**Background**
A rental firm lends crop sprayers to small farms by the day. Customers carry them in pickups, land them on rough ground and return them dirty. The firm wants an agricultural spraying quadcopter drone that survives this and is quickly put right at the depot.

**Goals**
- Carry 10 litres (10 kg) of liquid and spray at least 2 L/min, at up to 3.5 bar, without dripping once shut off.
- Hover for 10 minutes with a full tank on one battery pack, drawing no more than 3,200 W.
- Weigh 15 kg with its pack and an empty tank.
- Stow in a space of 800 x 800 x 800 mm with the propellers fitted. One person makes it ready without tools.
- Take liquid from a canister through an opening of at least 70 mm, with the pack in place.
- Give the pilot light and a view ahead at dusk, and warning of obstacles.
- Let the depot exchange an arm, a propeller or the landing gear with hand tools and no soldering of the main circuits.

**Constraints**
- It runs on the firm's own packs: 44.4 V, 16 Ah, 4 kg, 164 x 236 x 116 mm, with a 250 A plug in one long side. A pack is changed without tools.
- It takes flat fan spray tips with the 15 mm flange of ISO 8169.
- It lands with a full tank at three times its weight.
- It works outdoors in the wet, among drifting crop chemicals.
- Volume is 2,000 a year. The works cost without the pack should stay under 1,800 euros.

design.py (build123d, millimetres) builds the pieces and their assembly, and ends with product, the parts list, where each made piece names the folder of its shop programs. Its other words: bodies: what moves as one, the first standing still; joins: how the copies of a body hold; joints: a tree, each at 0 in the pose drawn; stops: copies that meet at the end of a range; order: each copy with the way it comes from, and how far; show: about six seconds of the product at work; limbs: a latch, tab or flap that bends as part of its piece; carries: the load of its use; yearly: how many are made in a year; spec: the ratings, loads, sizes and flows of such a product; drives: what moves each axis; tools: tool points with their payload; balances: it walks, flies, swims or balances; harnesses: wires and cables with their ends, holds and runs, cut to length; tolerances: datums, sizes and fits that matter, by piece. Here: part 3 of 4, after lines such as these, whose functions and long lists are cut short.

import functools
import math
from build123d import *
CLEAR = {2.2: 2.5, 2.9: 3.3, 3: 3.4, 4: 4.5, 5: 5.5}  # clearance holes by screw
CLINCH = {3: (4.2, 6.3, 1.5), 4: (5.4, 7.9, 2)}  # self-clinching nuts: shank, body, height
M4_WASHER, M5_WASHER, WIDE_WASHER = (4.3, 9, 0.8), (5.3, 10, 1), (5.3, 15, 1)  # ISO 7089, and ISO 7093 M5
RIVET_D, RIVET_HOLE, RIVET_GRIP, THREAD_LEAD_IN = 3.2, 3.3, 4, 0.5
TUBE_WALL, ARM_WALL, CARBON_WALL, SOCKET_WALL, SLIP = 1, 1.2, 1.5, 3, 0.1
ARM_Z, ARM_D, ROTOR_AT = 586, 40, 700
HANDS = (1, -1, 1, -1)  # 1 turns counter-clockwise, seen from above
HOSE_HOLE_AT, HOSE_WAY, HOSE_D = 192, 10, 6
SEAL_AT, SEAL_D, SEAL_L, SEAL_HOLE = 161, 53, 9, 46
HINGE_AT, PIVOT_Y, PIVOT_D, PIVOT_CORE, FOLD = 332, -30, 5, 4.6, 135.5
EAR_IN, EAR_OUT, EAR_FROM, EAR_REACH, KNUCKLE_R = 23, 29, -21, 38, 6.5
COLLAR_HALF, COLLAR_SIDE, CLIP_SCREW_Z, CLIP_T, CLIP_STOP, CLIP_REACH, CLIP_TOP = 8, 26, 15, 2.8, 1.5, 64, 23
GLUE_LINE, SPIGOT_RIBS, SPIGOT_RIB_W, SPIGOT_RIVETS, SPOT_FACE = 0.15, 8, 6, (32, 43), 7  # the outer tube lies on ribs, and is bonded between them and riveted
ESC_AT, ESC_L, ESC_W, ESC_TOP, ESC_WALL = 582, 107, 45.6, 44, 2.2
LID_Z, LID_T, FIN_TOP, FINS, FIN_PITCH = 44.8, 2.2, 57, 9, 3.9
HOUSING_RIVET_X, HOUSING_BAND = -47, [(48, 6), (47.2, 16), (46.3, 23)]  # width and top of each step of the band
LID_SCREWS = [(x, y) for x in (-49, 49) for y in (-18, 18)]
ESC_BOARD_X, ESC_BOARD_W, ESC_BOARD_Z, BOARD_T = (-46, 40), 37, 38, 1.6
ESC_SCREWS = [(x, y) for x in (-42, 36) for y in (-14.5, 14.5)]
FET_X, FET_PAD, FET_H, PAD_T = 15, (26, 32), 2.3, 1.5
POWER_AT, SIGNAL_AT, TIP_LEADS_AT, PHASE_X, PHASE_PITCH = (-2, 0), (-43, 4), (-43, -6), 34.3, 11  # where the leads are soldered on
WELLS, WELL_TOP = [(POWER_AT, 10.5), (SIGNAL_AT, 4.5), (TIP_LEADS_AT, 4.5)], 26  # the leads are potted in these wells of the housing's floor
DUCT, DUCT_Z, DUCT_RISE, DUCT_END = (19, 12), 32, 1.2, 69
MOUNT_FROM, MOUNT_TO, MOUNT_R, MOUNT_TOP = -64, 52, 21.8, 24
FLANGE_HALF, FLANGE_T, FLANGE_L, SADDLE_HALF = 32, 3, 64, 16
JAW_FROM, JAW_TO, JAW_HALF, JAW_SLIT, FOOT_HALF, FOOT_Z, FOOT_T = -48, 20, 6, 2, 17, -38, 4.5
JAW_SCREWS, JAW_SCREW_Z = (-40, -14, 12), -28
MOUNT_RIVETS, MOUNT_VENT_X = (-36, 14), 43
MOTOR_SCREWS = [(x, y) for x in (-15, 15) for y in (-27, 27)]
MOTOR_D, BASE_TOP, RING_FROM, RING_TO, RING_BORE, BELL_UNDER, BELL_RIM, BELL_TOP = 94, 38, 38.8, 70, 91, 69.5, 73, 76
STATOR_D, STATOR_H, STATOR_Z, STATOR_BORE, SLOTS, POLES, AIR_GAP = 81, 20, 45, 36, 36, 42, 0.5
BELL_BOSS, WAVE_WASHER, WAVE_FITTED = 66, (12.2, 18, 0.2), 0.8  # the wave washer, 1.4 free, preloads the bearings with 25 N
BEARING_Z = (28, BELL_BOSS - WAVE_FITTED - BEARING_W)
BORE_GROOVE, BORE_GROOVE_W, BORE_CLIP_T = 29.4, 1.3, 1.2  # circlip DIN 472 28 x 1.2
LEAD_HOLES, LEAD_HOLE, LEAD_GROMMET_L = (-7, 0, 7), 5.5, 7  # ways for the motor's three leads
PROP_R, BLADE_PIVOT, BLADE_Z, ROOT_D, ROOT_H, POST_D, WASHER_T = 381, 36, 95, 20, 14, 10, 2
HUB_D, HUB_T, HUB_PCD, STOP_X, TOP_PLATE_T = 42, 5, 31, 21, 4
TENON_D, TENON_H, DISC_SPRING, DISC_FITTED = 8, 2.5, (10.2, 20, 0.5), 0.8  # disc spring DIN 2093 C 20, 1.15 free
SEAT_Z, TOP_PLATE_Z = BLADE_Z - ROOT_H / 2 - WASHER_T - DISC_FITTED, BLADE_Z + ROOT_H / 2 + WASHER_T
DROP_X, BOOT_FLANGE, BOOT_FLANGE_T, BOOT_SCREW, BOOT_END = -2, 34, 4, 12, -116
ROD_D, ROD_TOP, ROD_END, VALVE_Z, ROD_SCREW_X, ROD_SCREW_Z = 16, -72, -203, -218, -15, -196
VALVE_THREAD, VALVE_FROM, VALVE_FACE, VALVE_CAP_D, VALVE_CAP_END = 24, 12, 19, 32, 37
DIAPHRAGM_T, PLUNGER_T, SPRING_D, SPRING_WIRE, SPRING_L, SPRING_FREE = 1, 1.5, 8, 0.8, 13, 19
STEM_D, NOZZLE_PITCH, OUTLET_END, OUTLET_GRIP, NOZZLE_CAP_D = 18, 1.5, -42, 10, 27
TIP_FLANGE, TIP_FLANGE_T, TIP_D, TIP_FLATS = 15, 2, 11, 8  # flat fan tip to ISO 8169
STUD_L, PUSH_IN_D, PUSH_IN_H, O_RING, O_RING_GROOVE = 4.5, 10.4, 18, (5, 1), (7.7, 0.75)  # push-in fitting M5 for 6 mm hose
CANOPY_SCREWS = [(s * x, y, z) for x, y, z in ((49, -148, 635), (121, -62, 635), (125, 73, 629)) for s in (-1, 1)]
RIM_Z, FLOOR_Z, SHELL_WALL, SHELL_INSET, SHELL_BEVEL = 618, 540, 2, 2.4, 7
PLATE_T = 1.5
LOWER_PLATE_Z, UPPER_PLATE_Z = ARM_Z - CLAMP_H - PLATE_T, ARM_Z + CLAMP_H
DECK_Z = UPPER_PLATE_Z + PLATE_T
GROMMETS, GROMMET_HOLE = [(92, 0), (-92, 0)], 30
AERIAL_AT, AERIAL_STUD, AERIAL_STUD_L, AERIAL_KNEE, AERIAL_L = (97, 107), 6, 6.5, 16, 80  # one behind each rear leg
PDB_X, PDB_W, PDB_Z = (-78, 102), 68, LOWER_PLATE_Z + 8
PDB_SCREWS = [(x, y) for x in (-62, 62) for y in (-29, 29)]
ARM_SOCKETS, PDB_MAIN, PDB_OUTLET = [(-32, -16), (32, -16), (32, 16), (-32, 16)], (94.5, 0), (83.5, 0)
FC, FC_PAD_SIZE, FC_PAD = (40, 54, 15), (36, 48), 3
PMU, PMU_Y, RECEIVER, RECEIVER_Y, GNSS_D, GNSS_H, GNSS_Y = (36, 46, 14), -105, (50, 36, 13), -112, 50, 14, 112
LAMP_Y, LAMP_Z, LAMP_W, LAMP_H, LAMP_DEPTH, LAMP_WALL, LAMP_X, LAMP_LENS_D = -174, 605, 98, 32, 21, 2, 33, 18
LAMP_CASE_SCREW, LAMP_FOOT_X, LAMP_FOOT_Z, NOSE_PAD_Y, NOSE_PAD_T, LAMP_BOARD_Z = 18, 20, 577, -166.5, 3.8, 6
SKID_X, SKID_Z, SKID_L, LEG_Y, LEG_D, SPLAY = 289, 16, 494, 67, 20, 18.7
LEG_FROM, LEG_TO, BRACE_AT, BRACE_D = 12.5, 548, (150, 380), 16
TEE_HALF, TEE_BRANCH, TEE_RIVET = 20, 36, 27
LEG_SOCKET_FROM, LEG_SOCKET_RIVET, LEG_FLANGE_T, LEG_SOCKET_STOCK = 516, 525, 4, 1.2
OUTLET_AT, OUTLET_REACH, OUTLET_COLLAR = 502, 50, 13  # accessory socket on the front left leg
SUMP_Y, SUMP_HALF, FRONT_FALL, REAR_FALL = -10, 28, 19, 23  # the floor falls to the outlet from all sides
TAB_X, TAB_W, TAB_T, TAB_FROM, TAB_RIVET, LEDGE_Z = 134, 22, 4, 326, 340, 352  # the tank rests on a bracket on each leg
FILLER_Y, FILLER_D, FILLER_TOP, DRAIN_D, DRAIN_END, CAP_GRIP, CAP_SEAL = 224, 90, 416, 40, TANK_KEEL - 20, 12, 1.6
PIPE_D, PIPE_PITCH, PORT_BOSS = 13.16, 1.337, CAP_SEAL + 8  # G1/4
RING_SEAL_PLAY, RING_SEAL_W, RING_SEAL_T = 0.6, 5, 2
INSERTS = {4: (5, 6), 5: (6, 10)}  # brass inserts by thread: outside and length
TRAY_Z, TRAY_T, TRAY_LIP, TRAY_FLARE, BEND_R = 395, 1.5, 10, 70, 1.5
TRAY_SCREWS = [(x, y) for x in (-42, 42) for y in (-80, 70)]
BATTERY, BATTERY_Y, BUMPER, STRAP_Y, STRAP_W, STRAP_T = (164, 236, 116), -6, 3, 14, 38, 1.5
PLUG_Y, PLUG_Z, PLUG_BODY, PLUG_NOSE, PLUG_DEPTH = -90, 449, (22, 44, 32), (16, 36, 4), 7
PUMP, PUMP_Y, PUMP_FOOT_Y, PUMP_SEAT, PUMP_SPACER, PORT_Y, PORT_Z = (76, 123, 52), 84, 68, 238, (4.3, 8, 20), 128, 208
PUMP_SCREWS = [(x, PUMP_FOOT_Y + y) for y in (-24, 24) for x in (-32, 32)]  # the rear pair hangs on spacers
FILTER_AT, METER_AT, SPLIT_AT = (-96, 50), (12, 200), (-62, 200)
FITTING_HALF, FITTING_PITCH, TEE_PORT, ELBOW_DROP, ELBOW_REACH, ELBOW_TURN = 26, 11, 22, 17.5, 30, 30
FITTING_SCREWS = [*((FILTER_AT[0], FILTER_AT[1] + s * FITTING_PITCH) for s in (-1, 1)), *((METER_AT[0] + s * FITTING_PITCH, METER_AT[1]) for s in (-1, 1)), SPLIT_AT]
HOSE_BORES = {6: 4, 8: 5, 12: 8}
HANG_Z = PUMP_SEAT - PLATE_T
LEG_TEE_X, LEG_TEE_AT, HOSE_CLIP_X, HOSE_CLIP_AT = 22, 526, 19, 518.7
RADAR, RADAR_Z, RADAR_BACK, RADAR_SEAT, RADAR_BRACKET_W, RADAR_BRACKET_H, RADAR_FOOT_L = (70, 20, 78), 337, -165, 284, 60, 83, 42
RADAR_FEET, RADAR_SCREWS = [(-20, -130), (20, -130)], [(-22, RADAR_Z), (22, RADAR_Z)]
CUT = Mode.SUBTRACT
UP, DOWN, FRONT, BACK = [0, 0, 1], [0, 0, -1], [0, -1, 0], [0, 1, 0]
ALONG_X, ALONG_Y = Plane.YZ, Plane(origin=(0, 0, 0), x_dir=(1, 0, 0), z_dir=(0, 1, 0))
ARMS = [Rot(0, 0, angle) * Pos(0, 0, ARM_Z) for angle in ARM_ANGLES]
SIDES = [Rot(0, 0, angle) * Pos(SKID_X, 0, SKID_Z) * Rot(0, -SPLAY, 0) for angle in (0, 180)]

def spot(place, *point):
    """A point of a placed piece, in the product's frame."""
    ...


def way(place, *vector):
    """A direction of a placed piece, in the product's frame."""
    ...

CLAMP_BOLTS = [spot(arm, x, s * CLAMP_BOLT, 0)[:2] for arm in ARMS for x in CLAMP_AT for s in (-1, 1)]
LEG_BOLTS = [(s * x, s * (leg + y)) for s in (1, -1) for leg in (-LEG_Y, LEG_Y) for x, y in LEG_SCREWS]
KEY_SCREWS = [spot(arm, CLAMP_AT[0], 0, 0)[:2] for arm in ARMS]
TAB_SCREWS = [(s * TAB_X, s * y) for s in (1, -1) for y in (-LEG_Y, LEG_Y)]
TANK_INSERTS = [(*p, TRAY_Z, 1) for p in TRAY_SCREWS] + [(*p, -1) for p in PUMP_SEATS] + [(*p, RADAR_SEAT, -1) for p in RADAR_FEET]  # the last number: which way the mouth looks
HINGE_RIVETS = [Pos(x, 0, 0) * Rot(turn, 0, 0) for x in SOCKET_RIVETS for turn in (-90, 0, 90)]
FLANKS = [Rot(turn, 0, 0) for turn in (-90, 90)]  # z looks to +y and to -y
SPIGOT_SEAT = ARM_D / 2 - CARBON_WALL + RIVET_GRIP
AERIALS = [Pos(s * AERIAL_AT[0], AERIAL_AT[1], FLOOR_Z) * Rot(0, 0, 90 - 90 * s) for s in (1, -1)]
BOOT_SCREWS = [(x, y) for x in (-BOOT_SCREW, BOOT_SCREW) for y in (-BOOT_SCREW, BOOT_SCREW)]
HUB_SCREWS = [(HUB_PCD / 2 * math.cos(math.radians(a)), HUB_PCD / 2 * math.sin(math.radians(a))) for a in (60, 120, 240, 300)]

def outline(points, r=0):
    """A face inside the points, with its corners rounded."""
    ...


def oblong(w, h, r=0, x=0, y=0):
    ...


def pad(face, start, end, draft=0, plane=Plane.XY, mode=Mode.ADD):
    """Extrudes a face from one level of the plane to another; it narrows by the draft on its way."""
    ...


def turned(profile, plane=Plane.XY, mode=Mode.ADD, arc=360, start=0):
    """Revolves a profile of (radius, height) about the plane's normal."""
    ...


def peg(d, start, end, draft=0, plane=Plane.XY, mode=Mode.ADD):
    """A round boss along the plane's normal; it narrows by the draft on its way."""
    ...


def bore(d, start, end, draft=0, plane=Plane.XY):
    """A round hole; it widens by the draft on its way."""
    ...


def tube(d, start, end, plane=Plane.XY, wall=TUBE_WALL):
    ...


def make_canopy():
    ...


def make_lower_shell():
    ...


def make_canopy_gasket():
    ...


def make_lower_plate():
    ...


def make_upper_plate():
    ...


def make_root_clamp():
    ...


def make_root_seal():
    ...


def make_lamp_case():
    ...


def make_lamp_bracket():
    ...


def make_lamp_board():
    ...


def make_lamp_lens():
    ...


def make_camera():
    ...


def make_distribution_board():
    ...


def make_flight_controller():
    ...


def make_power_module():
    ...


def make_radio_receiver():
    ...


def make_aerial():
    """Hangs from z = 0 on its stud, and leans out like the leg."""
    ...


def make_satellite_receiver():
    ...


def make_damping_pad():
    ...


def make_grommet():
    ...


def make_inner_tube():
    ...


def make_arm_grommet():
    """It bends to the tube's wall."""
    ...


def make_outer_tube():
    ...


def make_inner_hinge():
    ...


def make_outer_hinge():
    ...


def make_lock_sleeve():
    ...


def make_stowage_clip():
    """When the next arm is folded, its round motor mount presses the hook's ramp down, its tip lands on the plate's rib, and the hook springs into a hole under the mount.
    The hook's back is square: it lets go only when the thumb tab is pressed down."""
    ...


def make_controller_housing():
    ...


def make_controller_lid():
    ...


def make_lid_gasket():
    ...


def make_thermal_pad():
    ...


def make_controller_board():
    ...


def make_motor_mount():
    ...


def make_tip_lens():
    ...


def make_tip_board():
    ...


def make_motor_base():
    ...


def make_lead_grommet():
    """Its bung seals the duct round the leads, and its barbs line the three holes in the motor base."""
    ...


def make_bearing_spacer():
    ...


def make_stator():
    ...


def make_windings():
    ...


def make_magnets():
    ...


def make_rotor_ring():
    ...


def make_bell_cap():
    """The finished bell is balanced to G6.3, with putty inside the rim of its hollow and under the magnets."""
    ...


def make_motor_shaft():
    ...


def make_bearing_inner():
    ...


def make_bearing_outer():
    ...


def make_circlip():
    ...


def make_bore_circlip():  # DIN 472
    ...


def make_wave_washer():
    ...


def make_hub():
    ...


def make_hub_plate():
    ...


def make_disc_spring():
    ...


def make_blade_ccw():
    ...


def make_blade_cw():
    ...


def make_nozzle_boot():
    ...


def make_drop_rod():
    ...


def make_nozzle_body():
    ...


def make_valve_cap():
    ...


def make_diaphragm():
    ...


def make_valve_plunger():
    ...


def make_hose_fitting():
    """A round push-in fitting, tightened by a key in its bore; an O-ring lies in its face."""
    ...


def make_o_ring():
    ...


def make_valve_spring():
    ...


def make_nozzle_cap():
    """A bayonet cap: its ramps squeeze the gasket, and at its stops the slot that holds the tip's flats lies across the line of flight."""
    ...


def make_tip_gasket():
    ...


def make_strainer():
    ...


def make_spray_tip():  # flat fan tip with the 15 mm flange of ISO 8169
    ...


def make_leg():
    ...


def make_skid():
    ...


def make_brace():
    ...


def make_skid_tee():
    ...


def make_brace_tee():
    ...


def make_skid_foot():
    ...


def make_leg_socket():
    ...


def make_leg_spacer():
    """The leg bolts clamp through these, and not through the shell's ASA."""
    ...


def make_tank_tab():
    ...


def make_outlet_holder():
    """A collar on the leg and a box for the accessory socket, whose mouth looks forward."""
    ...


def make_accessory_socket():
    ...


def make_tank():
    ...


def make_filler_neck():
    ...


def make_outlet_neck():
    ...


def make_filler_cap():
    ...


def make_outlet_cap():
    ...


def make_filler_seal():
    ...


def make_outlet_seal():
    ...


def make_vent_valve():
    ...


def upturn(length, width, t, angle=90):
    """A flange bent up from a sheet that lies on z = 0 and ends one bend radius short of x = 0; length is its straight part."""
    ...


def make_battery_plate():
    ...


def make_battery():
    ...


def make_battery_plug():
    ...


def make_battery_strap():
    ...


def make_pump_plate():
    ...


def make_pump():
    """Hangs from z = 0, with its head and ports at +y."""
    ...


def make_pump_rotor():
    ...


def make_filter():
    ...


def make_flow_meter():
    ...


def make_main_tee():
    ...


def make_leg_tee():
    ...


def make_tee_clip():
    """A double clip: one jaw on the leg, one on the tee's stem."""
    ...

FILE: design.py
def make_hose_clip():
    """A cross clip: one jaw on the leg's socket, and an eye across it for the hose."""
    jaw = LEG_D + 2 * SOCKET_WALL - 0.6
    with BuildPart() as clip:
        pad(oblong(HOSE_CLIP_X, 4, 0, HOSE_CLIP_X / 2), -2, 2)
        peg(jaw + 2.6, -2.5, 2.5)
        bore(jaw, -2.5, 2.5)
        pad(oblong(jaw, 0.85 * jaw, 0, -jaw / 2), -2.5, 2.5, mode=CUT)
        with Locations((HOSE_CLIP_X, 0)):
            peg(HOSE_D + 2.4, -3, 3, plane=ALONG_Y)
            bore(HOSE_D, -3, 3, plane=ALONG_Y)
    return clip.part


def make_hose_grommet():
    r, inner = HOSE_WAY / 2, HOSE_D / 2
    with BuildPart() as bush:
        turned([(inner, -1.5), (r + 2, -1.5), (r + 2, 0), (r + 0.1, 0), (r + 0.1, 4.5), (r - 0.6, 5.5), (inner, 5.5)])
    return bush.part


def make_outlet_elbow():
    with BuildPart() as elbow:
        peg(PIPE_D, 0, 7)
        with BuildSketch():
            RegularPolygon(8.5, 6, major_radius=False)
        extrude(amount=-6)
        peg(16, -6, -ELBOW_DROP)
        with Locations((0, 0, -ELBOW_DROP)):
            turned([(0, 10), (7, 10), (10, 6), (10, 3 - ELBOW_REACH), (8, 3 - ELBOW_REACH), (9.5, -ELBOW_REACH), (0, -ELBOW_REACH)], ALONG_X)
            bore(7.6, -ELBOW_REACH, 4.5, plane=ALONG_X)
        bore(7, -ELBOW_DROP, 7)
    return elbow.part


def make_radar_bracket():
    """Its foot lies in a hollow under the tank; the upright carries the radar."""
    inner, under = RADAR_BACK + PLATE_T, RADAR_SEAT - PLATE_T
    upright = upturn(RADAR_BRACKET_H, RADAR_BRACKET_W, PLATE_T).moved(Pos(0, inner) * Rot(0, 0, -90))
    with BuildPart() as bracket:
        pad(oblong(RADAR_BRACKET_W, RADAR_FOOT_L, 0, 0, inner + BEND_R + RADAR_FOOT_L / 2), 0, PLATE_T)
        add(upright)
        with Locations(*RADAR_FEET):
            bore(CLEAR[4] + 0.5, 0, PLATE_T)
        with Locations(*[(x, 0, z - under) for x, z in RADAR_SCREWS]):
            bore(CLEAR[3], RADAR_BACK, inner, plane=ALONG_Y)
    return bracket.part


def make_radar():
    w, depth, h = RADAR
    with BuildPart() as radar:
        pad(oblong(w, h, 8), 0, depth, plane=Plane.XZ)
        fillet(radar.edges().group_by(Axis.Y)[0], 3)
        with Locations((0, -depth / 2)):
            peg(9, h / 2 - 1, h / 2 + 9, 5)  # cable gland
        with Locations(*[(x, 0, z - RADAR_Z) for x, z in RADAR_SCREWS]):
            bore(3, 0, 8, plane=Plane.XZ)
    return radar.part


# Fasteners

def shank(d, length, tip):
    return [(d / 2, 0), (d / 2, tip - length), (d / 2 - tip, -length), (0, -length)]


def key_socket(across, top, depth):
    pad(outline([(across / math.sqrt(3) * math.cos(k * math.pi / 3), across / math.sqrt(3) * math.sin(k * math.pi / 3)) for k in range(6)]), top - depth, top, mode=CUT)


def make_cap_screw(d, length):  # ISO 4762
    head, key = {3: (5.5, 2.5), 4: (7, 3), 5: (8.5, 4)}[d]
    with BuildPart() as screw:
        turned([(0, d), (head / 2 - 0.3, d), (head / 2, d - 0.3), (head / 2, 0), *shank(d, length, 0.12 * d)])
        key_socket(key, d, 0.55 * d)
    return screw.part


def make_button_screw(d, length):  # ISO 7380
    r, high = 0.95 * d, 0.55 * d
    with BuildPart() as screw:
        turned([(0, high), (0.45 * r, high), (0.75 * r, 0.7 * high), (r, 0.15 * high), (r, 0), *shank(d, length, 0.12 * d)])
        key_socket(d / 2 + 0.5, high, 0.35 * d)
    return screw.part


def make_tapping_screw(d, length):
    r, high = 0.95 * d, 0.83 * d
    with BuildPart() as screw:
        turned([(0, high), (0.65 * r, high), (r, 0.58 * high), (r, 0), (d / 2, 0), (d / 2, 0.8 * d - length), (0.1 * d, -length), (0, -length)])
        with PolarLocations(0, 2, angular_range=180):
            pad(oblong(d, 0.2 * d), high / 2, high, mode=CUT)
    return screw.part


def make_lock_nut(d):  # ISO 7040
    across, body, high = {3: (5.5, 2.4, 4), 5: (8, 4.7, 6.2)}[d]
    with BuildPart() as nut:
        with BuildSketch():
            RegularPolygon(across / 2, 6, major_radius=False)
        extrude(amount=body)
        peg(0.94 * across, body, high, 15)
        Hole(d / 2)
    return nut.part


def make_thin_nut():  # ISO 4035 M6
    with BuildPart() as nut:
        with BuildSketch():
            RegularPolygon(5, 6, major_radius=False)
            Circle(AERIAL_STUD / 2, mode=CUT)
        extrude(amount=3.2)
    return nut.part


def make_clinch_nut(d):
    neck, body, high = CLINCH[d]
    with BuildPart() as nut:
        turned([(d / 2, -0.9), (neck / 2, -0.9), (neck / 2, 0), (body / 2, 0), (body / 2, high), (d / 2, high)])
    return nut.part


def make_ring(inner, outer, start, end):
    """Washers, inserts and standoffs."""
    with BuildPart() as ring:
        tube(outer, start, end, wall=(outer - inner) / 2)
    return ring.part


def make_blind_rivet(grip=RIVET_GRIP):
    r, back = RIVET_D / 2, -grip
    with BuildPart() as rivet:
        turned([(0, 0.5), (0.9, 0.5), (0.9, 1.3), (2.2, 1.05), (3.25, 0.45), (3.25, 0), (r, 0), (r, back - 0.2), (r + 0.7, back - 0.9), (r + 0.1, back - RIVET_D), (0, back - RIVET_D)])
    return rivet.part


# Places

FLIP = Rot(180, 0, 0)
HINGES = [arm * Pos(HINGE_AT, 0, 0) for arm in ARMS]
ESCS = [arm * Pos(ESC_AT, 0, 0) for arm in ARMS]
MOTORS = [arm * Pos(ROTOR_AT, 0, 0) for arm in ARMS]
PROPS = [motor * Rot(0, 0, 90) for motor in MOTORS]
ROOTS = [[prop * Rot(0, 0, turn) * Pos(BLADE_PIVOT, 0, 0) for turn in (0, 180)] for prop in PROPS]
TIPS = [motor * Pos(MOUNT_TO, 0, 0) * ALONG_X.location for motor in MOTORS]
DROPS = [motor * Pos(DROP_X, 0, 0) for motor in MOTORS]
RODS = [drop * Rot(0, 0, 45 * hand) for drop, hand in zip(DROPS, HANDS)]  # the front valves look forward, the rear ones back
NOZZLES = [rod * Pos(0, 0, VALVE_Z) for rod in RODS]
LEGS = [side * Pos(0, y, 0) for side in SIDES for y in (-LEG_Y, LEG_Y)]
BRACE_TEES = [leg * Pos(0, 0, z) * Rot(90 if k % 2 else -90, 0, 0) for k, leg in enumerate(LEGS) for z in BRACE_AT]
LEG_TEES = [leg * Pos(LEG_TEE_X, 0, LEG_TEE_AT) for leg in LEGS[1:3]]
HOSE_CLIPS = [leg * Pos(0, 0, HOSE_CLIP_AT) for leg in LEGS[::3]]
OUTLET = LEGS[0] * Pos(0, 0, OUTLET_AT)
LAMP = Pos(0, LAMP_Y, LAMP_Z) * Plane.XZ.location
TRAY = Pos(0, BATTERY_Y, TRAY_Z)
FILLER, DRAIN = Pos(0, FILLER_Y, FILLER_TOP), Pos(0, SUMP_Y, DRAIN_END) * FLIP
ELBOW = Pos(0, SUMP_Y, DRAIN_END - PORT_BOSS) * Rot(0, 0, ELBOW_TURN)
PLUG = Pos(BATTERY[0] / 2 + 2, PLUG_Y, PLUG_Z)
TO_X, TO_Y, TO_FRONT = ALONG_X.location, ALONG_Y.location, Plane.XZ.location


def riveted(d):
    """On the +x side of the socket that holds a tube of this diameter."""
    return Pos(d / 2 + SOCKET_WALL, 0, 0) * TO_X


if __name__ == "__main__":
    rivet, clamp, root_seal, grommet, lamp_lens = make_blind_rivet(), make_root_clamp(), make_root_seal(), make_grommet(), make_lamp_lens()
    inner_tube, outer_tube, inner_hinge, outer_hinge, sleeve, clip = make_inner_tube(), make_outer_tube(), make_inner_hinge(), make_outer_hinge(), make_lock_sleeve(), make_stowage_clip()
    housing, lid, lid_gasket, thermal_pad, esc_board = make_controller_housing(), make_controller_lid(), make_lid_gasket(), make_thermal_pad(), make_controller_board()
    mount, tip_lens, tip_board, base, spacer = make_motor_mount(), make_tip_lens(), make_tip_board(), make_motor_base(), make_bearing_spacer()
    stator, windings, magnets, rotor_ring, bell, shaft = make_stator(), make_windings(), make_magnets(), make_rotor_ring(), make_bell_cap(), make_motor_shaft()
    inner_ring, outer_ring, circlip, hub, hub_plate = make_bearing_inner(), make_bearing_outer(), make_circlip(), make_hub(), make_hub_plate()
    boot, rod, nozzle, valve_cap, diaphragm, spring = make_nozzle_boot(), make_drop_rod(), make_nozzle_body(), make_valve_cap(), make_diaphragm(), make_valve_spring()
    nozzle_cap, strainer, tip, leg_tee, tee_clip = make_nozzle_cap(), make_strainer(), make_spray_tip(), make_leg_tee(), make_tee_clip()
    leg, skid, brace, skid_tee, brace_tee = make_leg(), make_skid(), make_brace(), make_skid_tee(), make_brace_tee()
    foot, leg_socket, tab, hose_clip, hose_grommet = make_skid_foot(), make_leg_socket(), make_tank_tab(), make_hose_clip(), make_hose_grommet()
    leg_spacer, arm_grommet, lead_grommet, disc_spring, fitting, plunger = make_leg_spacer(), make_arm_grommet(), make_lead_grommet(), make_disc_spring(), make_hose_fitting(), make_valve_plunger()
    aerial, aerial_nut, bore_circlip, wave_washer, o_ring, tip_gasket = make_aerial(), make_thin_nut(), make_bore_circlip(), make_wave_washer(), make_o_ring(), make_tip_gasket()
    washer, tab_washer, wide_washer, pump_spacer = (make_ring(inner, outer, 0, t) for inner, outer, t in (M4_WASHER, M5_WASHER, WIDE_WASHER, PUMP_SPACER))
    insert, tab_insert = (make_ring(size, outer, -length, 0) for size, (outer, length) in INSERTS.items())
    mount_rivet, housing_rivet = (make_blind_rivet(r - ARM_D / 2 + CARBON_WALL) for r in (MOUNT_R, HOUSING_BAND[0][0] / 2))
    cap = {size: make_cap_screw(*size) for size in ((3, 10), (3, 12), (3, 16), (4, 10), (4, 30), (4, 60), (5, 14), (5, 65))}
    button = {size: make_button_screw(*size) for size in ((3, 8), (3, 20), (3, 25), (4, 8), (5, 16))}
    tapping = {size: make_tapping_screw(*size) for size in ((2.2, 9.5), (2.9, 9.5))}
    clinch_m3, clinch_m4, nut_m3, nut_m5 = make_clinch_nut(3), make_clinch_nut(4), make_lock_nut(3), make_lock_nut(5)
    ptfe, thrust, standoff = make_ring(10.5, 20, 0, WASHER_T), make_ring(5.3, 10, 0, 0.5), make_ring(3, CLINCH[3][0], 0, PDB_Z - LOWER_PLATE_Z)
    assembly = Compound(children=[
        make_lower_shell(),  # Lower shell-1
        make_canopy(),  # Canopy-1
        Pos(0, 0, RIM_Z) * make_canopy_gasket(),  # Canopy gasket-1
        *[Pos(*p) * button[3, 25] for p in CANOPY_SCREWS[:4]],  # Canopy screw
        *[Pos(*p) * button[3, 20] for p in CANOPY_SCREWS[4:]],  # Rear canopy screw
        *[Pos(x, y, UPPER_PLATE_Z) * FLIP * clinch_m3 for x, y, _ in CANOPY_SCREWS],  # Canopy nut
        Pos(0, 0, LOWER_PLATE_Z) * make_lower_plate(),  # Lower plate-1
        Pos(0, 0, UPPER_PLATE_Z) * make_upper_plate(),  # Upper plate-1
        *[arm * clamp for arm in ARMS],  # Root clamp

        *[Pos(*p, DECK_Z) * cap[4, 60] for p in CLAMP_BOLTS],  # Clamp bolt
        *[Pos(*p, DECK_Z) * cap[4, 10] for p in KEY_SCREWS],  # Key screw
        *[Pos(*p, LOWER_PLATE_Z) * FLIP * clinch_m4 for p in CLAMP_BOLTS],  # Plate nut
        *[Pos(*p, LOWER_PLATE_Z + PLATE_T) * clinch_m4 for p in LEG_BOLTS],  # Plate nut
        *[Pos(*p, FLOOR_Z - LEG_FLANGE_T) * FLIP * cap[4, 30] for p in LEG_BOLTS],  # Leg bolt
        *[Pos(*p, FLOOR_Z) * leg_spacer for p in LEG_BOLTS],  # Leg spacer
        *[arm * Pos(SEAL_AT, 0, 0) * root_seal for arm in ARMS],  # Root seal
        *[Pos(*p, FLOOR_Z) * grommet for p in GROMMETS],  # Grommet
        Pos(0, 0, PDB_Z) * make_distribution_board(),  # Distribution board-1
        *[Pos(*p, LOWER_PLATE_Z) * standoff for p in PDB_SCREWS],  # Standoff
        *[Pos(*p, PDB_Z + BOARD_T) * button[3, 8] for p in PDB_SCREWS],  # Board screw
        Pos(0, 0, PDB_Z + BOARD_T) * make_damping_pad(),  # Damping pad-1
        Pos(0, 0, PDB_Z + BOARD_T + FC_PAD) * make_flight_controller(),  # Flight controller-1
        Pos(0, PMU_Y, LOWER_PLATE_Z + PLATE_T) * make_power_module(),  # Power module-1
        Pos(0, RECEIVER_Y, DECK_Z) * make_radio_receiver(),  # Radio receiver-1
        *[place * aerial for place in AERIALS],  # Aerial
        *[place * Pos(0, 0, SHELL_WALL) * aerial_nut for place in AERIALS],  # Aerial nut
        Pos(0, GNSS_Y, DECK_Z) * make_satellite_receiver(),  # Satellite receiver-1
        LAMP * make_lamp_case(),  # Lamp case-1
        LAMP * make_lamp_bracket(),  # Lamp bracket-1
        LAMP * Pos(0, 0, LAMP_BOARD_Z) * make_lamp_board(),  # Lamp board-1
        LAMP * make_camera(),  # Camera-1
        *[LAMP * Pos(s * LAMP_X, 0, 0) * lamp_lens for s in (-1, 1)],  # Lamp lens
        *[LAMP * Pos(s * LAMP_CASE_SCREW, 0, LAMP_BOARD_Z - 2) * FLIP * tapping[2.9, 9.5] for s in (-1, 1)],  # Lamp case screw
        *[LAMP * Pos(s * LAMP_FOOT_X, LAMP_FOOT_Z - LAMP_Z, 0) * cap[3, 16] for s in (-1, 1)],  # Lamp bolt
        *[Pos(s * LAMP_FOOT_X, NOSE_PAD_Y + NOSE_PAD_T, LAMP_FOOT_Z) * TO_Y * nut_m3 for s in (-1, 1)],  # Lamp nut
        *[hinge * inner_tube for hinge in HINGES],  # Inner tube
        *[arm * Pos(HOSE_HOLE_AT, 0, 0) * arm_grommet for arm in ARMS],  # Arm grommet
        *[hinge * inner_hinge for hinge in HINGES],  # Inner hinge
        *[hinge * place * Pos(0, 0, ARM_D / 2 + SOCKET_WALL) * rivet for hinge in HINGES for place in HINGE_RIVETS],  # Hinge rivet
        *[hinge * clip for hinge in HINGES],  # Stowage clip
        *[hinge * Pos(0, COLLAR_SIDE + CLIP_T, s * CLIP_SCREW_Z) * TO_Y * tapping[2.9, 9.5] for hinge in HINGES for s in (-1, 1)],  # Clip screw
        *[hinge * Pos(0, PIVOT_Y, EAR_OUT) * cap[5, 65] for hinge in HINGES],  # Pivot bolt
        *[hinge * Pos(0, PIVOT_Y, -EAR_OUT) * FLIP * nut_m5 for hinge in HINGES],  # Pivot nut
        *[hinge * Pos(0, PIVOT_Y, EAR_IN - 0.7) * thrust for hinge in HINGES],  # Thrust washer
        *[hinge * outer_hinge for hinge in HINGES],  # Outer hinge
        *[hinge * sleeve for hinge in HINGES],  # Lock sleeve
        *[hinge * outer_tube for hinge in HINGES],  # Outer tube
        *[hinge * Pos(x, -SPIGOT_SEAT, 0) * TO_FRONT * rivet for hinge in HINGES for x in SPIGOT_RIVETS],  # Spigot rivet
        *[esc * housing for esc in ESCS],  # Controller housing
        *[esc * Pos(HOUSING_RIVET_X, 0, 0) * flank * Pos(0, 0, HOUSING_BAND[0][0] / 2) * housing_rivet for esc in ESCS for flank in FLANKS],  # Housing rivet
        *[esc * Pos(0, 0, ESC_BOARD_Z) * esc_board for esc in ESCS],  # Controller board
        *[esc * Pos(*p, ESC_BOARD_Z + BOARD_T) * tapping[2.2, 9.5] for esc in ESCS for p in ESC_SCREWS],  # Controller screw
        *[esc * Pos(0, 0, ESC_BOARD_Z + BOARD_T + FET_H) * thermal_pad for esc in ESCS],  # Thermal pad
        *[esc * Pos(0, 0, ESC_TOP) * lid_gasket for esc in ESCS],  # Lid gasket
        *[esc * lid for esc in ESCS],  # Controller lid
        *[esc * Pos(*p, LID_Z + LID_T) * tapping[2.2, 9.5] for esc in ESCS for p in LID_SCREWS],  # Lid screw
        *[motor * mount for motor in MOTORS],  # Motor mount
        *[motor * Pos(x, JAW_HALF, JAW_SCREW_Z) * TO_Y * cap[3, 12] for motor in MOTORS for x in JAW_SCREWS],  # Mount screw
        *[motor * Pos(x, 0, 0) * flank * Pos(0, 0, MOUNT_R) * mount_rivet for motor in MOTORS for x in MOUNT_RIVETS for flank in FLANKS],  # Mount rivet
        *[place * tip_lens for place in TIPS],  # Tip lens
        *[place * Pos(0, 0, -BOARD_T) * tip_board for place in TIPS],  # Tip board
        *[motor * base for motor in MOTORS],  # Motor base
        *[motor * Pos(*p, MOUNT_TOP - FLANGE_T) * FLIP * cap[4, 10] for motor in MOTORS for p in MOTOR_SCREWS],  # Motor screw
        *[esc * Pos(DUCT_END, 0, DUCT_Z) * TO_X * lead_grommet for esc in ESCS],  # Lead grommet
        *[motor * stator for motor in MOTORS],  # Stator
        *[motor * windings for motor in MOTORS],  # Windings
        *[motor * Pos(0, 0, z) * outer_ring for motor in MOTORS for z in BEARING_Z],  # Bearing outer ring
        *[motor * Pos(0, 0, z) * inner_ring for motor in MOTORS for z in BEARING_Z],  # Bearing inner ring
        *[motor * spacer for motor in MOTORS],  # Bearing spacer
        *[motor * Pos(0, 0, BEARING_Z[0] - BORE_CLIP_T) * bore_circlip for motor in MOTORS],  # Bore circlip
        *[motor * Pos(0, 0, BELL_BOSS - WAVE_FITTED) * wave_washer for motor in MOTORS],  # Wave washer
        *[motor * shaft for motor in MOTORS],  # Motor shaft
        *[motor * Pos(0, 0, BEARING_Z[0] - 1) * circlip for motor in MOTORS],  # Circlip
        *[motor * magnets for motor in MOTORS],  # Rotor magnets
        *[motor * rotor_ring for motor in MOTORS],  # Rotor ring
        *[prop * bell for prop in PROPS],  # Bell cap
        *[prop * hub for prop in PROPS],  # Hub
        *[prop * Pos(*p, BELL_TOP + HUB_T) * cap[3, 10] for prop in PROPS for p in HUB_SCREWS],  # Hub screw
        *[prop * Pos(0, 0, TOP_PLATE_Z) * hub_plate for prop in PROPS],  # Hub plate
        *[root * Pos(0, 0, SEAT_Z) * disc_spring for pair in ROOTS for root in pair],  # Disc spring
        *[root * Pos(0, 0, z) * ptfe for pair in ROOTS for root in pair for z in (SEAT_Z + DISC_FITTED, TOP_PLATE_Z - WASHER_T)],  # Friction washer
        *[root * Pos(0, 0, TOP_PLATE_Z + TOP_PLATE_T) * wide_washer for pair in ROOTS for root in pair],  # Hub plate washer
        *[root * Pos(0, 0, TOP_PLATE_Z + TOP_PLATE_T + WIDE_WASHER[2]) * button[5, 16] for pair in ROOTS for root in pair],  # Hub plate screw
        *[root * Pos(0, 0, BLADE_Z) * make_blade_ccw() for pair in ROOTS[0::2] for root in pair],  # Propeller blade CCW
        *[root * Pos(0, 0, BLADE_Z) * make_blade_cw() for pair in ROOTS[1::2] for root in pair],  # Propeller blade CW
        *[drop * Pos(0, 0, FOOT_Z) * hose_grommet for drop in DROPS],  # Hose grommet
        *[drop * boot for drop in DROPS],  # Nozzle boot
        *[drop * Pos(*p, FOOT_Z - BOOT_FLANGE_T) * FLIP * button[3, 8] for drop in DROPS for p in BOOT_SCREWS],  # Boot screw
        *[place * rod for place in RODS],  # Drop rod
        *[place * Pos(ROD_SCREW_X, 0, ROD_SCREW_Z) * TO_X * FLIP * tapping[2.2, 9.5] for place in RODS],  # Nozzle screw
        *[place * nozzle for place in NOZZLES],  # Nozzle body
        *[place * Pos(VALVE_FACE, 0, 0) * TO_X * diaphragm for place in NOZZLES],  # Diaphragm
        *[place * Pos(0, 0, ROD_END) * fitting for place in RODS],  # Hose fitting
        *[place * Pos(0, 0, ROD_END + O_RING_GROOVE[1] / 2) * o_ring for place in RODS],  # Fitting O-ring
        *[place * Pos(VALVE_FACE + DIAPHRAGM_T, 0, 0) * TO_X * plunger for place in NOZZLES],  # Valve plunger
        *[place * Pos(VALVE_FACE + DIAPHRAGM_T + PLUNGER_T, 0, 0) * TO_X * spring for place in NOZZLES],  # Valve spring
        *[place * valve_cap for place in NOZZLES],  # Valve cap
        *[place * Pos(0, 0, OUTLET_END + TIP_FLANGE_T) * strainer for place in NOZZLES],  # Strainer
        *[place * Pos(0, 0, OUTLET_END - RING_SEAL_T) * tip_gasket for place in NOZZLES],  # Tip gasket
        *[place * Pos(0, 0, OUTLET_END - CAP_SEAL) * tip for place in NOZZLES],  # Spray tip
        *[place * nozzle_cap for place in NOZZLES],  # Nozzle cap
        *[place * leg for place in LEGS],  # Leg
        *[place * leg_socket for place in LEGS],  # Leg socket
        *[place * skid_tee for place in LEGS],  # Skid tee
        *[place * brace_tee for place in BRACE_TEES],  # Brace tee
        *[side * skid for side in SIDES],  # Skid
        *[side * Rot(turn, 0, 0) * Pos(0, 0, SKID_L / 2) * foot for side in SIDES for turn in (90, -90)],  # Skid foot
        *[side * Pos(0, 0, z) * brace for side in SIDES for z in BRACE_AT],  # Brace
        *[place * Pos(0, 0, z) * riveted(LEG_D) * rivet for place in LEGS for z in (0, TEE_RIVET, *BRACE_AT, LEG_SOCKET_RIVET)],  # Leg rivet
        *[place * Pos(0, 0, LEG_SOCKET_RIVET) * Rot(0, 0, 180) * riveted(LEG_D) * rivet for place in LEGS],  # Leg rivet
        *[place * Pos(0, 0, TEE_RIVET) * Rot(0, 0, turn) * riveted(BRACE_D) * rivet for place in BRACE_TEES for turn in (0, 180)],  # Brace rivet
        *[place * tab for place in LEGS],  # Tank tab
        *[place * Pos(0, 0, TAB_RIVET) * Rot(0, 0, turn) * riveted(LEG_D) * rivet for place in LEGS for turn in (90, -90)],  # Tab rivet
        *[Pos(*p, LEDGE_Z - TAB_T) * FLIP * tab_washer for p in TAB_SCREWS],  # Tab washer
        *[Pos(*p, LEDGE_Z - TAB_T - M5_WASHER[2]) * FLIP * cap[5, 14] for p in TAB_SCREWS],  # Tank screw
        OUTLET * make_outlet_holder(),  # Outlet holder-1
        OUTLET * make_accessory_socket(),  # Accessory socket-1
        make_tank(),  # Tank-1
        *[Pos(x, y, z) * Rot(90 - 90 * s, 0, 0) * insert for x, y, z, s in TANK_INSERTS],  # Tank insert
        *[Pos(*p, LEDGE_Z) * FLIP * tab_insert for p in TAB_SCREWS],  # Tab insert
        FILLER * make_filler_neck(),  # Filler neck-1
        FILLER * make_filler_cap(),  # Filler cap-1
        FILLER * make_filler_seal(),  # Filler seal-1
        FILLER * Pos(0, 0, CAP_SEAL + 3) * make_vent_valve(),  # Vent valve-1
        DRAIN * make_outlet_neck(),  # Outlet neck-1
        DRAIN * make_outlet_cap(),  # Outlet cap-1
        DRAIN * make_outlet_seal(),  # Outlet seal-1
        ELBOW * make_outlet_elbow(),  # Outlet elbow-1
        TRAY * make_battery_plate(),  # Battery plate-1
        *[Pos(*p, TRAY_Z + TRAY_T) * button[4, 8] for p in TRAY_SCREWS],  # Plate screw
        *[Pos(*p, RADAR_SEAT - PLATE_T) * FLIP * button[4, 8] for p in RADAR_FEET],  # Plate screw
        TRAY * Pos(0, 0, TRAY_T) * make_battery(),  # Battery-1
        TRAY * Pos(0, STRAP_Y, 0) * make_battery_strap(),  # Battery strap-1
        PLUG * make_battery_plug(),  # Battery plug-1
        Pos(0, 0, HANG_Z) * make_pump_plate(),  # Pump plate-1
        Pos(0, PUMP_Y, HANG_Z) * make_pump(),  # Pump-1
        Pos(0, PUMP_Y, PORT_Z) * make_pump_rotor(),  # Pump rotor-1
        *[Pos(*p, HANG_Z - 3) * FLIP * washer for p in PUMP_SCREWS],  # Washer
        *[Pos(*p, HANG_Z - 3 - M4_WASHER[2]) * FLIP * cap[4, 10] for p in PUMP_SCREWS[:2]],  # Pump screw
        *[Pos(*p, HANG_Z - 3 - M4_WASHER[2]) * FLIP * cap[4, 30] for p in PUMP_SCREWS[2:]],  # Rear pump screw
        *[Pos(*p, PUMP_SEAT) * pump_spacer for p in PUMP_SCREWS[2:]],  # Pump spacer
        Pos(*FILTER_AT, HANG_Z) * Rot(0, 0, 90) * make_filter(),  # Filter-1
        Pos(*METER_AT, HANG_Z) * make_flow_meter(),  # Flow meter-1
        Pos(*SPLIT_AT, PORT_Z) * make_main_tee(),  # Main tee-1
        *[Pos(*p, PUMP_SEAT) * button[3, 8] for p in FITTING_SCREWS],  # Fitting screw
        *[place * leg_tee for place in LEG_TEES],  # Hose tee
        *[place * Pos(-LEG_TEE_X, 0, -17) * tee_clip for place in LEG_TEES],  # Tee clip
        *[place * hose_clip for place in HOSE_CLIPS],  # Hose clip
        Pos(0, 0, RADAR_SEAT - PLATE_T) * make_radar_bracket(),  # Radar bracket-1
        Pos(0, RADAR_BACK, RADAR_Z) * make_radar(),  # Radar-1
        *[Pos(x, RADAR_BACK + PLATE_T, z) * TO_Y * button[3, 8] for x, z in RADAR_SCREWS],  # Radar screw
    ])


# Wiring and hoses
# Rails: 44.4 V from the battery (240 A, fuse 250 A) through a 250 A plug and 25 mm2 leads to the distribution board: 72 A in hover with a full tank, 122 A in a lasting climb,
#   230 A for 10 s. From there 17.5 A, 30 A and 57 A to each speed controller, 1.4 A to the pump (fuse 5 A), up to 20 A to the accessory socket (fuse 20 A)
#   and 0.3 A to the power module (fuse 2 A), which makes 12 V 2 A and 5 V 3 A; 1.7 A of that reach the flight controller over two 2 A contacts a pole.
# Motors: each hangs on its own controller board by "Motor n"; "Power n" feeds that board, "Throttle n" commands it and reports back, and its own 12 V lights the tip lamp.
#   The board measures its current and temperature: it limits at 57 A, falls back to 30 A after 10 s or at 100 C, and trips at 100 A.
#   The pump has its driver inside, and is fed and commanded through "Pump". There are no brakes or encoders.
# Sensors: radar, flow meter, satellite receiver and radio go to the flight controller and take 5 V from it; the camera goes to the radio, whose two aerials hang below the body.
# Stopping: a guarded button on the pilot's transmitter stops all four drives by radio. If the link is lost for 1 s, the flight controller lands the drone inside its boundary and stops them.
#   If one rotor is dead, the flight controller stops the other three at once. Pulling the battery plug cuts them off, once the propellers stand still.

def lead(on, at, out, by="lead", **more):
    return {"on": on, "by": by, "at": list(at), "out": list(out), **more}


def pads(board, ref, **more):
    return {"board": board, "ref": ref, **more}


def controller_port(x, side, pins, high=10, kind="JST GH"):
    """A socket in the flight controller's front (side -1) or back (side 1)."""
    return lead("Flight controller-1", (x, side * FC[1] / 2, PDB_Z + BOARD_T + FC_PAD + high), (0, side, 0), f"{kind} {pins}", row=[1, 0, 0], keyed="labelled port")


def link(name, after, a, b, via, wires=(), holds=None, cover=None, cable=None):
    """A harness from one end to another. Wires are (net, pin at a, pin at b, size and colour, amps)."""
    run = ["a", *(list(p) if isinstance(p, tuple) else p for p in via), "b"]
    harness = {"name": name, "after": after, "ends": {"a": a, "b": b}, "holds": holds or {}, "runs": [{"via": run, "cover": cover} if cover else run]}
    if cable:
        cores = {"cores": [[net, str(p), str(q), colour, amps] for net, p, q, colour, amps in wires]} if wires else {}
        return {**harness, "cables": [{"kind": cable[0], "d": cable[1], "from": "a", "to": "b", **cores}]}
    return {**harness, "wires": [[net, f"a.{p}", f"b.{q}", size, amps] for net, p, q, size, amps in wires]}


def straight(nets, size, amps):
    """Pin 1 to pin 1, and so on; the first net is the ground."""
    return [(net, k, k, f"{size} {colour}".strip(), amps) for k, (net, colour) in enumerate(zip(nets, ("black", "red", "white", "yellow")), 1)]


def hose(name, after, a, b, via, d, holds=None):
    return link(name, after, lead(*a, "fitting"), lead(*b, "fitting"), via, holds=holds, cable=(f"PU hose {d}x{HOSE_BORES[d]} black", d))


def leg_tie(k, x, y, z, s=1):
    return {"tie": one("Leg", k), "at": spot(LEGS[k], x, y, z), "along": way(LEGS[k], 0, 0, s)}


def arm_harnesses(k):
    n, board, hung, (x, y) = k + 1, one("Controller board", k), one("Pivot nut", k), ARM_SOCKETS[k]
    arm, esc = functools.partial(spot, ARMS[k]), functools.partial(spot, ESCS[k])
    out, inward, sx, sy = way(ARMS[k], 1, 0, 0), way(ARMS[k], -1, 0, 0), math.copysign(1, x), math.copysign(1, y)
    tee = Vector(spot(LEG_TEES[sx < 0], 0, 0, 0))
    start, holds = [676], {"bush": {"by": one("Hose grommet", k), "at": spot(DROPS[k], 0, 0, FOOT_Z + 2), "along": DOWN, "after": one("Nozzle screw", k)}}
    if sy < 0:
        start, holds["clip"] = [113, "clip", 707], {"by": one("Hose clip", int(sx < 0)), "at": spot(HOSE_CLIPS[sx < 0], HOSE_CLIP_X, 0, 0), "along": FRONT}
    # The leads are potted upright in their wells with silicone; the board goes down over their ends, and every joint is soldered from above
    screwed, stub = of("Controller screw", k, 4)[0], ESC_BOARD_Z - WELL_TOP + 3
    well = lambda at: {"well": {"by": "glue", "on": one("Controller housing", k), "at": esc(*at, WELL_TOP - 3), "along": UP}}
    phases = [link(f"Motor {n} {phase}", screwed, pads(board, f"J{4 + i}", out=out), lead(one("Windings", k), spot(MOTORS[k], 6.5 - STATOR_D / 2, LEAD_HOLES[i], DUCT_Z + 0.5), inward),
                   [37, esc(ESC_BOARD_X[1] + 2, LEAD_HOLES[i], ESC_BOARD_Z + 3), esc(DUCT_END - 10, LEAD_HOLES[i], DUCT_Z + 1), "seal", 15], [(phase, 1, 1, "AWG14 silicone black", 26.4)],
                   {"seal": {"by": one("Lead grommet", k), "at": esc(DUCT_END, LEAD_HOLES[i], DUCT_Z), "along": out}}) for i, phase in enumerate("UVW")]
    # The hose is drawn out below the rod and pushed into the nozzle; then it is drawn back, and plugged into its tee
    spray = hose(f"Nozzle hose {n}", hung, (one("Hose tee", int(sx < 0)), tee + (0, sy * TEE_PORT, 0), (0, sy, 0)), (one("Hose fitting", k), spot(RODS[k], 0, 0, ROD_END + PUSH_IN_H), UP),
                 [*start, arm(HOSE_HOLE_AT - 6, 0, -38), arm(HOSE_HOLE_AT, 0, -ARM_D / 2), arm(HOSE_HOLE_AT + 30, 0, 2), arm(HINGE_AT - 30, 0, -9), arm(HINGE_AT + 30, 0, -9), esc(0, 0, -10),
                  spot(DROPS[k], -30, 0, 6), "bush", 149], 6, holds)
    spray["ends"]["a"]["after"] = one("Nozzle screw", k)
    return [
        link(f"Power {n}", hung, pads("Distribution board-1", f"J{n + 1}", keyed="any socket will do"), pads(board, "J1", after=screwed),
             [642, arm(46, 0, 24), arm(90, 0, 5), arm(HINGE_AT - 30, 0, 6), arm(HINGE_AT + 30, 0, 6), esc(POWER_AT[0] - 25, 0, 2), "well", stub], straight(("GND", "VBAT"), "AWG12 silicone", 30), well(POWER_AT)),
        link(f"Throttle {n}", hung, controller_port(sx * 15, sy, 3), pads(board, "J2", after=screwed),
             [558, arm(90, 10 * sx * sy, -8), arm(HINGE_AT - 30, 0, -3), arm(HINGE_AT + 30, 0, -3), esc(SIGNAL_AT[0] - 18, 9, 4), "well", stub],
             straight(("GND", "PWM", "REPORT"), "AWG26 silicone", 0.01), well(SIGNAL_AT), "twisted"),
        *phases,
        link(f"Tip lamp {n}", hung, pads(board, "J3", after=screwed), pads(one("Tip board", k), "J1"), [stub, "well", 285, esc(TIP_LEADS_AT[0] + 20, -10, 6), esc(10, -10, 6), arm(ROTOR_AT, 0, 10)],
             straight(("GND", "+12V"), "AWG26 silicone", 0.07), well(TIP_LEADS_AT), "twisted"),
        spray]


def body_harnesses():
    board, shut, pmu_z, radio_z = "Distribution board-1", "Clamp bolt-1", LOWER_PLATE_Z + PLATE_T + PMU[2] / 2, DECK_Z + RECEIVER[2] / 2
    plug = lead("Battery-1", spot(PLUG, PLUG_BODY[2] - 10, PLUG_BODY[0] / 2, 0), BACK, "XT90", drawn="Battery plug-1", amps=250, mm2=25)
    sealed = lambda dx: {"seal": {"by": "glue", "on": "Grommet-1", "at": [GROMMETS[0][0] + dx, 0, FLOOR_Z + 1], "along": UP}}  # sealant in the grommet takes the pull
    return [
        link("Supply", "Leg bolt-7", plug, pads(board, "J1"), [149, (102, -18, 470), "seal", 25], straight(("GND", "VBAT"), "25 mm2 silicone", 122), sealed(3.5)),
        link("Accessory", "Leg bolt-7", lead("Accessory socket-1", spot(OUTLET, -2.3, 25 - OUTLET_REACH, 4), way(OUTLET, -1, 0, 0), "solder", row=way(OUTLET, *UP), pitch=11), pads(board, "J6"),
             [140, (100, -88, 503), (92, -50, 524), (84, -15, 523), "seal", 25], straight(("GND", "ACC"), "AWG14 silicone", 20), sealed(-8.5)),
        link("Module feed", shut, pads(board, "J8", keyed="labelled socket"), lead("Power module-1", (-10, PMU_Y + PMU[1] / 2, pmu_z), BACK), [125, (-60, -20, 604), (-30, -45, 598), (-12, -65, 574)],
             straight(("GND", "PMU"), "AWG20 silicone", 0.3)),
        link("Controller feed", shut, controller_port(5, -1, 6, kind="CLIK-Mate"), lead("Power module-1", (8, PMU_Y + PMU[1] / 2, pmu_z), BACK), [60],
             [(net, pin, pin, f"AWG24 silicone {colour}", amps) for net, pins, colour, amps in (("+5V", (1, 2), "red", 0.9), ("VOLTS", [4], "white", 0.01), ("GND", (5, 6), "black", 0.9)) for pin in pins]),
        *(link(f"Aerial {k + 1}", shut, lead(one("Aerial", k), spot(AERIALS[k], 0, 0, AERIAL_STUD_L), UP), lead("Radio receiver-1", (s * 18, RECEIVER_Y + RECEIVER[1] / 2, radio_z), BACK, "U.FL", exit=BACK),
               [320, (s * 60, 105, 553), (s * 30, 100, 556), (s * 20, 70, 590), (s * 12, 0, 616), (s * 16, -60, 620)], cable=("coax", 1.4)) for k, s in enumerate((1, -1))),
        link("Radio", shut, controller_port(-5, -1, 4), lead("Radio receiver-1", (0, RECEIVER_Y + RECEIVER[1] / 2, radio_z), BACK), [85, (-3, -58, 605)], straight(("GND", "+5V", "TX", "RX"), "AWG26 silicone", 0.4), cover="twisted"),
        link("Satellite", shut, controller_port(5, 1, 4), lead("Satellite receiver-1", (0, GNSS_Y - GNSS_D / 2, DECK_Z + 5), FRONT), [80, (3, 56, 603)], straight(("GND", "+5V", "CANH", "CANL"), "AWG26 silicone", 0.1), cover="twisted"),
        link("Headlamp", "Lamp nut-1", lead("Power module-1", (3, PMU_Y - PMU[1] / 2, pmu_z), FRONT, "JST GH 2", row=[1, 0, 0]), pads("Lamp board-1", "J1"),
             [80, (5, NOSE_PAD_Y, LAMP_FOOT_Z), spot(LAMP, 5, -LAMP_H / 2, 3), spot(LAMP, 3, -2, 2)], [("+12V", 1, 1, "AWG26 silicone red", 0.2), ("GND", 2, 2, "AWG26 silicone black", 0.2)]),
        link("Camera", shut, lead("Radio receiver-1", (-3, RECEIVER_Y - RECEIVER[1] / 2, radio_z), FRONT, "JST GH 3", row=[1, 0, 0]), lead("Camera-1", spot(LAMP, -1, -6, LAMP_DEPTH - LAMP_WALL - 9), BACK),
             [100, (-3, -148, DECK_Z), (-3, -152, 585), (-3, NOSE_PAD_Y, LAMP_FOOT_Z), spot(LAMP, -3, -LAMP_H / 2, 3)], straight(("GND", "+5V", "VIDEO"), "AWG28 silicone", 0.2), cover="twisted")]


def spray_harnesses():
    laid, (gx, gy) = "Leg bolt-7", GROMMETS[1]
    inside = lambda dx, dy: [(gx - 12, 4 * dy, 515), (gx + dx, gy + dy, FLOOR_Z), (gx + dx, gy + dy + 6, 562), (-72 + dx, 32 + dy, 582), (-35, 48 + dy, 576)]
    pump = {"name": "Pump", "after": laid, "ends": {"pump": lead("Pump-1", (-23, PUMP_Y, PORT_Z), (-1, 0, 0)), "feed": pads("Distribution board-1", "J7", keyed="labelled socket"), "command": controller_port(-14, 1, 2, 4)},
            "holds": {"low": leg_tie(2, 0, 12.5, 410), "high": leg_tie(2, 0, 12.5, 480), "fork": {"at": [gx + 4, gy, 580], "along": UP}},
            "runs": [{"via": ["pump", 315, [-60, 86, 214], [-120, 80, 262], [-160, 42, 325], [-185, 40, 380], "low", 72, "high", 150, [gx - 10, 20, 520], [gx + 4, gy, FLOOR_Z], "fork"], "cover": "sleeve"},
                     ["fork", 51, [-80, 5, 604], "feed"], ["fork", 110, [-70, 26, 596], [-30, 42, 580], "command"]],
            "wires": [["GND", "pump.1", "feed.1", "AWG20 silicone black", 1.4], ["PUMP", "pump.2", "feed.2", "AWG20 silicone red", 1.4], ["FLOW", "pump.3", "command.2", "AWG26 silicone white", 0.01]]}
    risers = [[480, (-20, 256, 208), (80, 225, 235), (170, 118, 312)], [310, (-88, 150, 208), (-165, 112, 290)]]
    return [
        pump,
        link("Flow meter", laid, lead("Flow meter-1", (METER_AT[0], METER_AT[1] - 17, PORT_Z + 12), FRONT), controller_port(-5, 1, 3, 4), [335, (-20, 160, 224), (-70, 150, 232), (-135, 115, 295), (-162, 96, 355), "low", 62, "high", 300, (-106, 72, 505), *inside(-3, 4)],
             straight(("GND", "+5V", "PULSE"), "AWG26 silicone", 0.02), {"low": leg_tie(2, -10, -7, 415), "high": leg_tie(2, -10, -7, 475)}, "sleeve"),
        link("Radar", laid, lead("Radar-1", (0, RADAR_BACK - RADAR[1] / 2, RADAR_Z + RADAR[2] / 2 + 9), UP), controller_port(-5, 1, 4),
             [395, (-18, -175, 402), (-42, -173, 370), (-44, -169, 300), (-72, -163, 280), (-128, -138, 300), (-158, -108, 350), "low", 68, "high", 260, *inside(-3, -4)],
             straight(("GND", "+5V", "CANH", "CANL"), "AWG26 silicone", 0.4), {"low": leg_tie(3, 0, 12, 420), "high": leg_tie(3, -12, 0, 480)}, "sleeve"),
        hose("Suction hose", "Pump screw-1", ("Outlet elbow-1", spot(ELBOW, -ELBOW_REACH, 0, -ELBOW_DROP), way(ELBOW, -1, 0, 0)), ("Filter-1", (FILTER_AT[0], FILTER_AT[1] - FITTING_HALF, PORT_Z), FRONT), [118], 12),
        hose("Filter hose", "Pump screw-1", ("Filter-1", (FILTER_AT[0], FILTER_AT[1] + FITTING_HALF, PORT_Z), BACK), ("Pump-1", (-PUMP[0] / 2, PORT_Y, PORT_Z), (-1, 0, 0)), [90], 12),
        hose("Pressure hose", "Pump screw-1", ("Pump-1", (PUMP[0] / 2, PORT_Y, PORT_Z), (1, 0, 0)), ("Flow meter-1", (METER_AT[0] + FITTING_HALF, METER_AT[1], PORT_Z), (1, 0, 0)), [120, (76, 116, PORT_Z)], 8),
        hose("Meter hose", "Main tee-1", ("Flow meter-1", (METER_AT[0] - FITTING_HALF, METER_AT[1], PORT_Z), (-1, 0, 0)), ("Main tee-1", (SPLIT_AT[0] + TEE_PORT, SPLIT_AT[1], PORT_Z), (1, 0, 0)), [26], 8),
        *(hose(f"Riser {k + 1}", "Tank screw-1", ("Main tee-1", (SPLIT_AT[0], SPLIT_AT[1] + s * TEE_PORT, PORT_Z), (0, s, 0)), (one("Hose tee", k), spot(LEG_TEES[k], 0, 0, -TEE_PORT), way(LEG_TEES[k], *DOWN)),
               [*risers[k], spot(LEGS[k + 1], 0, s * 19, BRACE_AT[1]), "tie", 81], 8, {"tie": leg_tie(k + 1, 5, s * 14, 430)}) for k, s in enumerate((1, -1)))]


def harnesses():
    return body_harnesses() + spray_harnesses() + [harness for k in range(4) for harness in arm_harnesses(k)]

def of(name, k, n=1):
    """The n copies of a piece that belong to the k-th arm, leg or side."""
    return [f"{name}-{k * n + i + 1}" for i in range(n)]


def one(name, k):
    return f"{name}-{k + 1}"


def blades(k):
    return of("Propeller blade " + ("CCW" if HANDS[k] > 0 else "CW"), k // 2, 2)


def made(material, finish, *names):
    return {name: {"folder": name.lower().replace(" ", "_"), "material": material, "finish": finish} for name in names}

def standard(finish, size, *names):
    return {name: {"bought": size, "finish": finish} for name in names}


def unit(what, material, finish, grams, **more):
    return {"bought": what, "material": material, "finish": finish, "grams": grams, **more}


def thread(male, d, pitch, start, end):
    return {"male": male, "d": d, "pitch": pitch, "from": list(start), "to": list(end)}
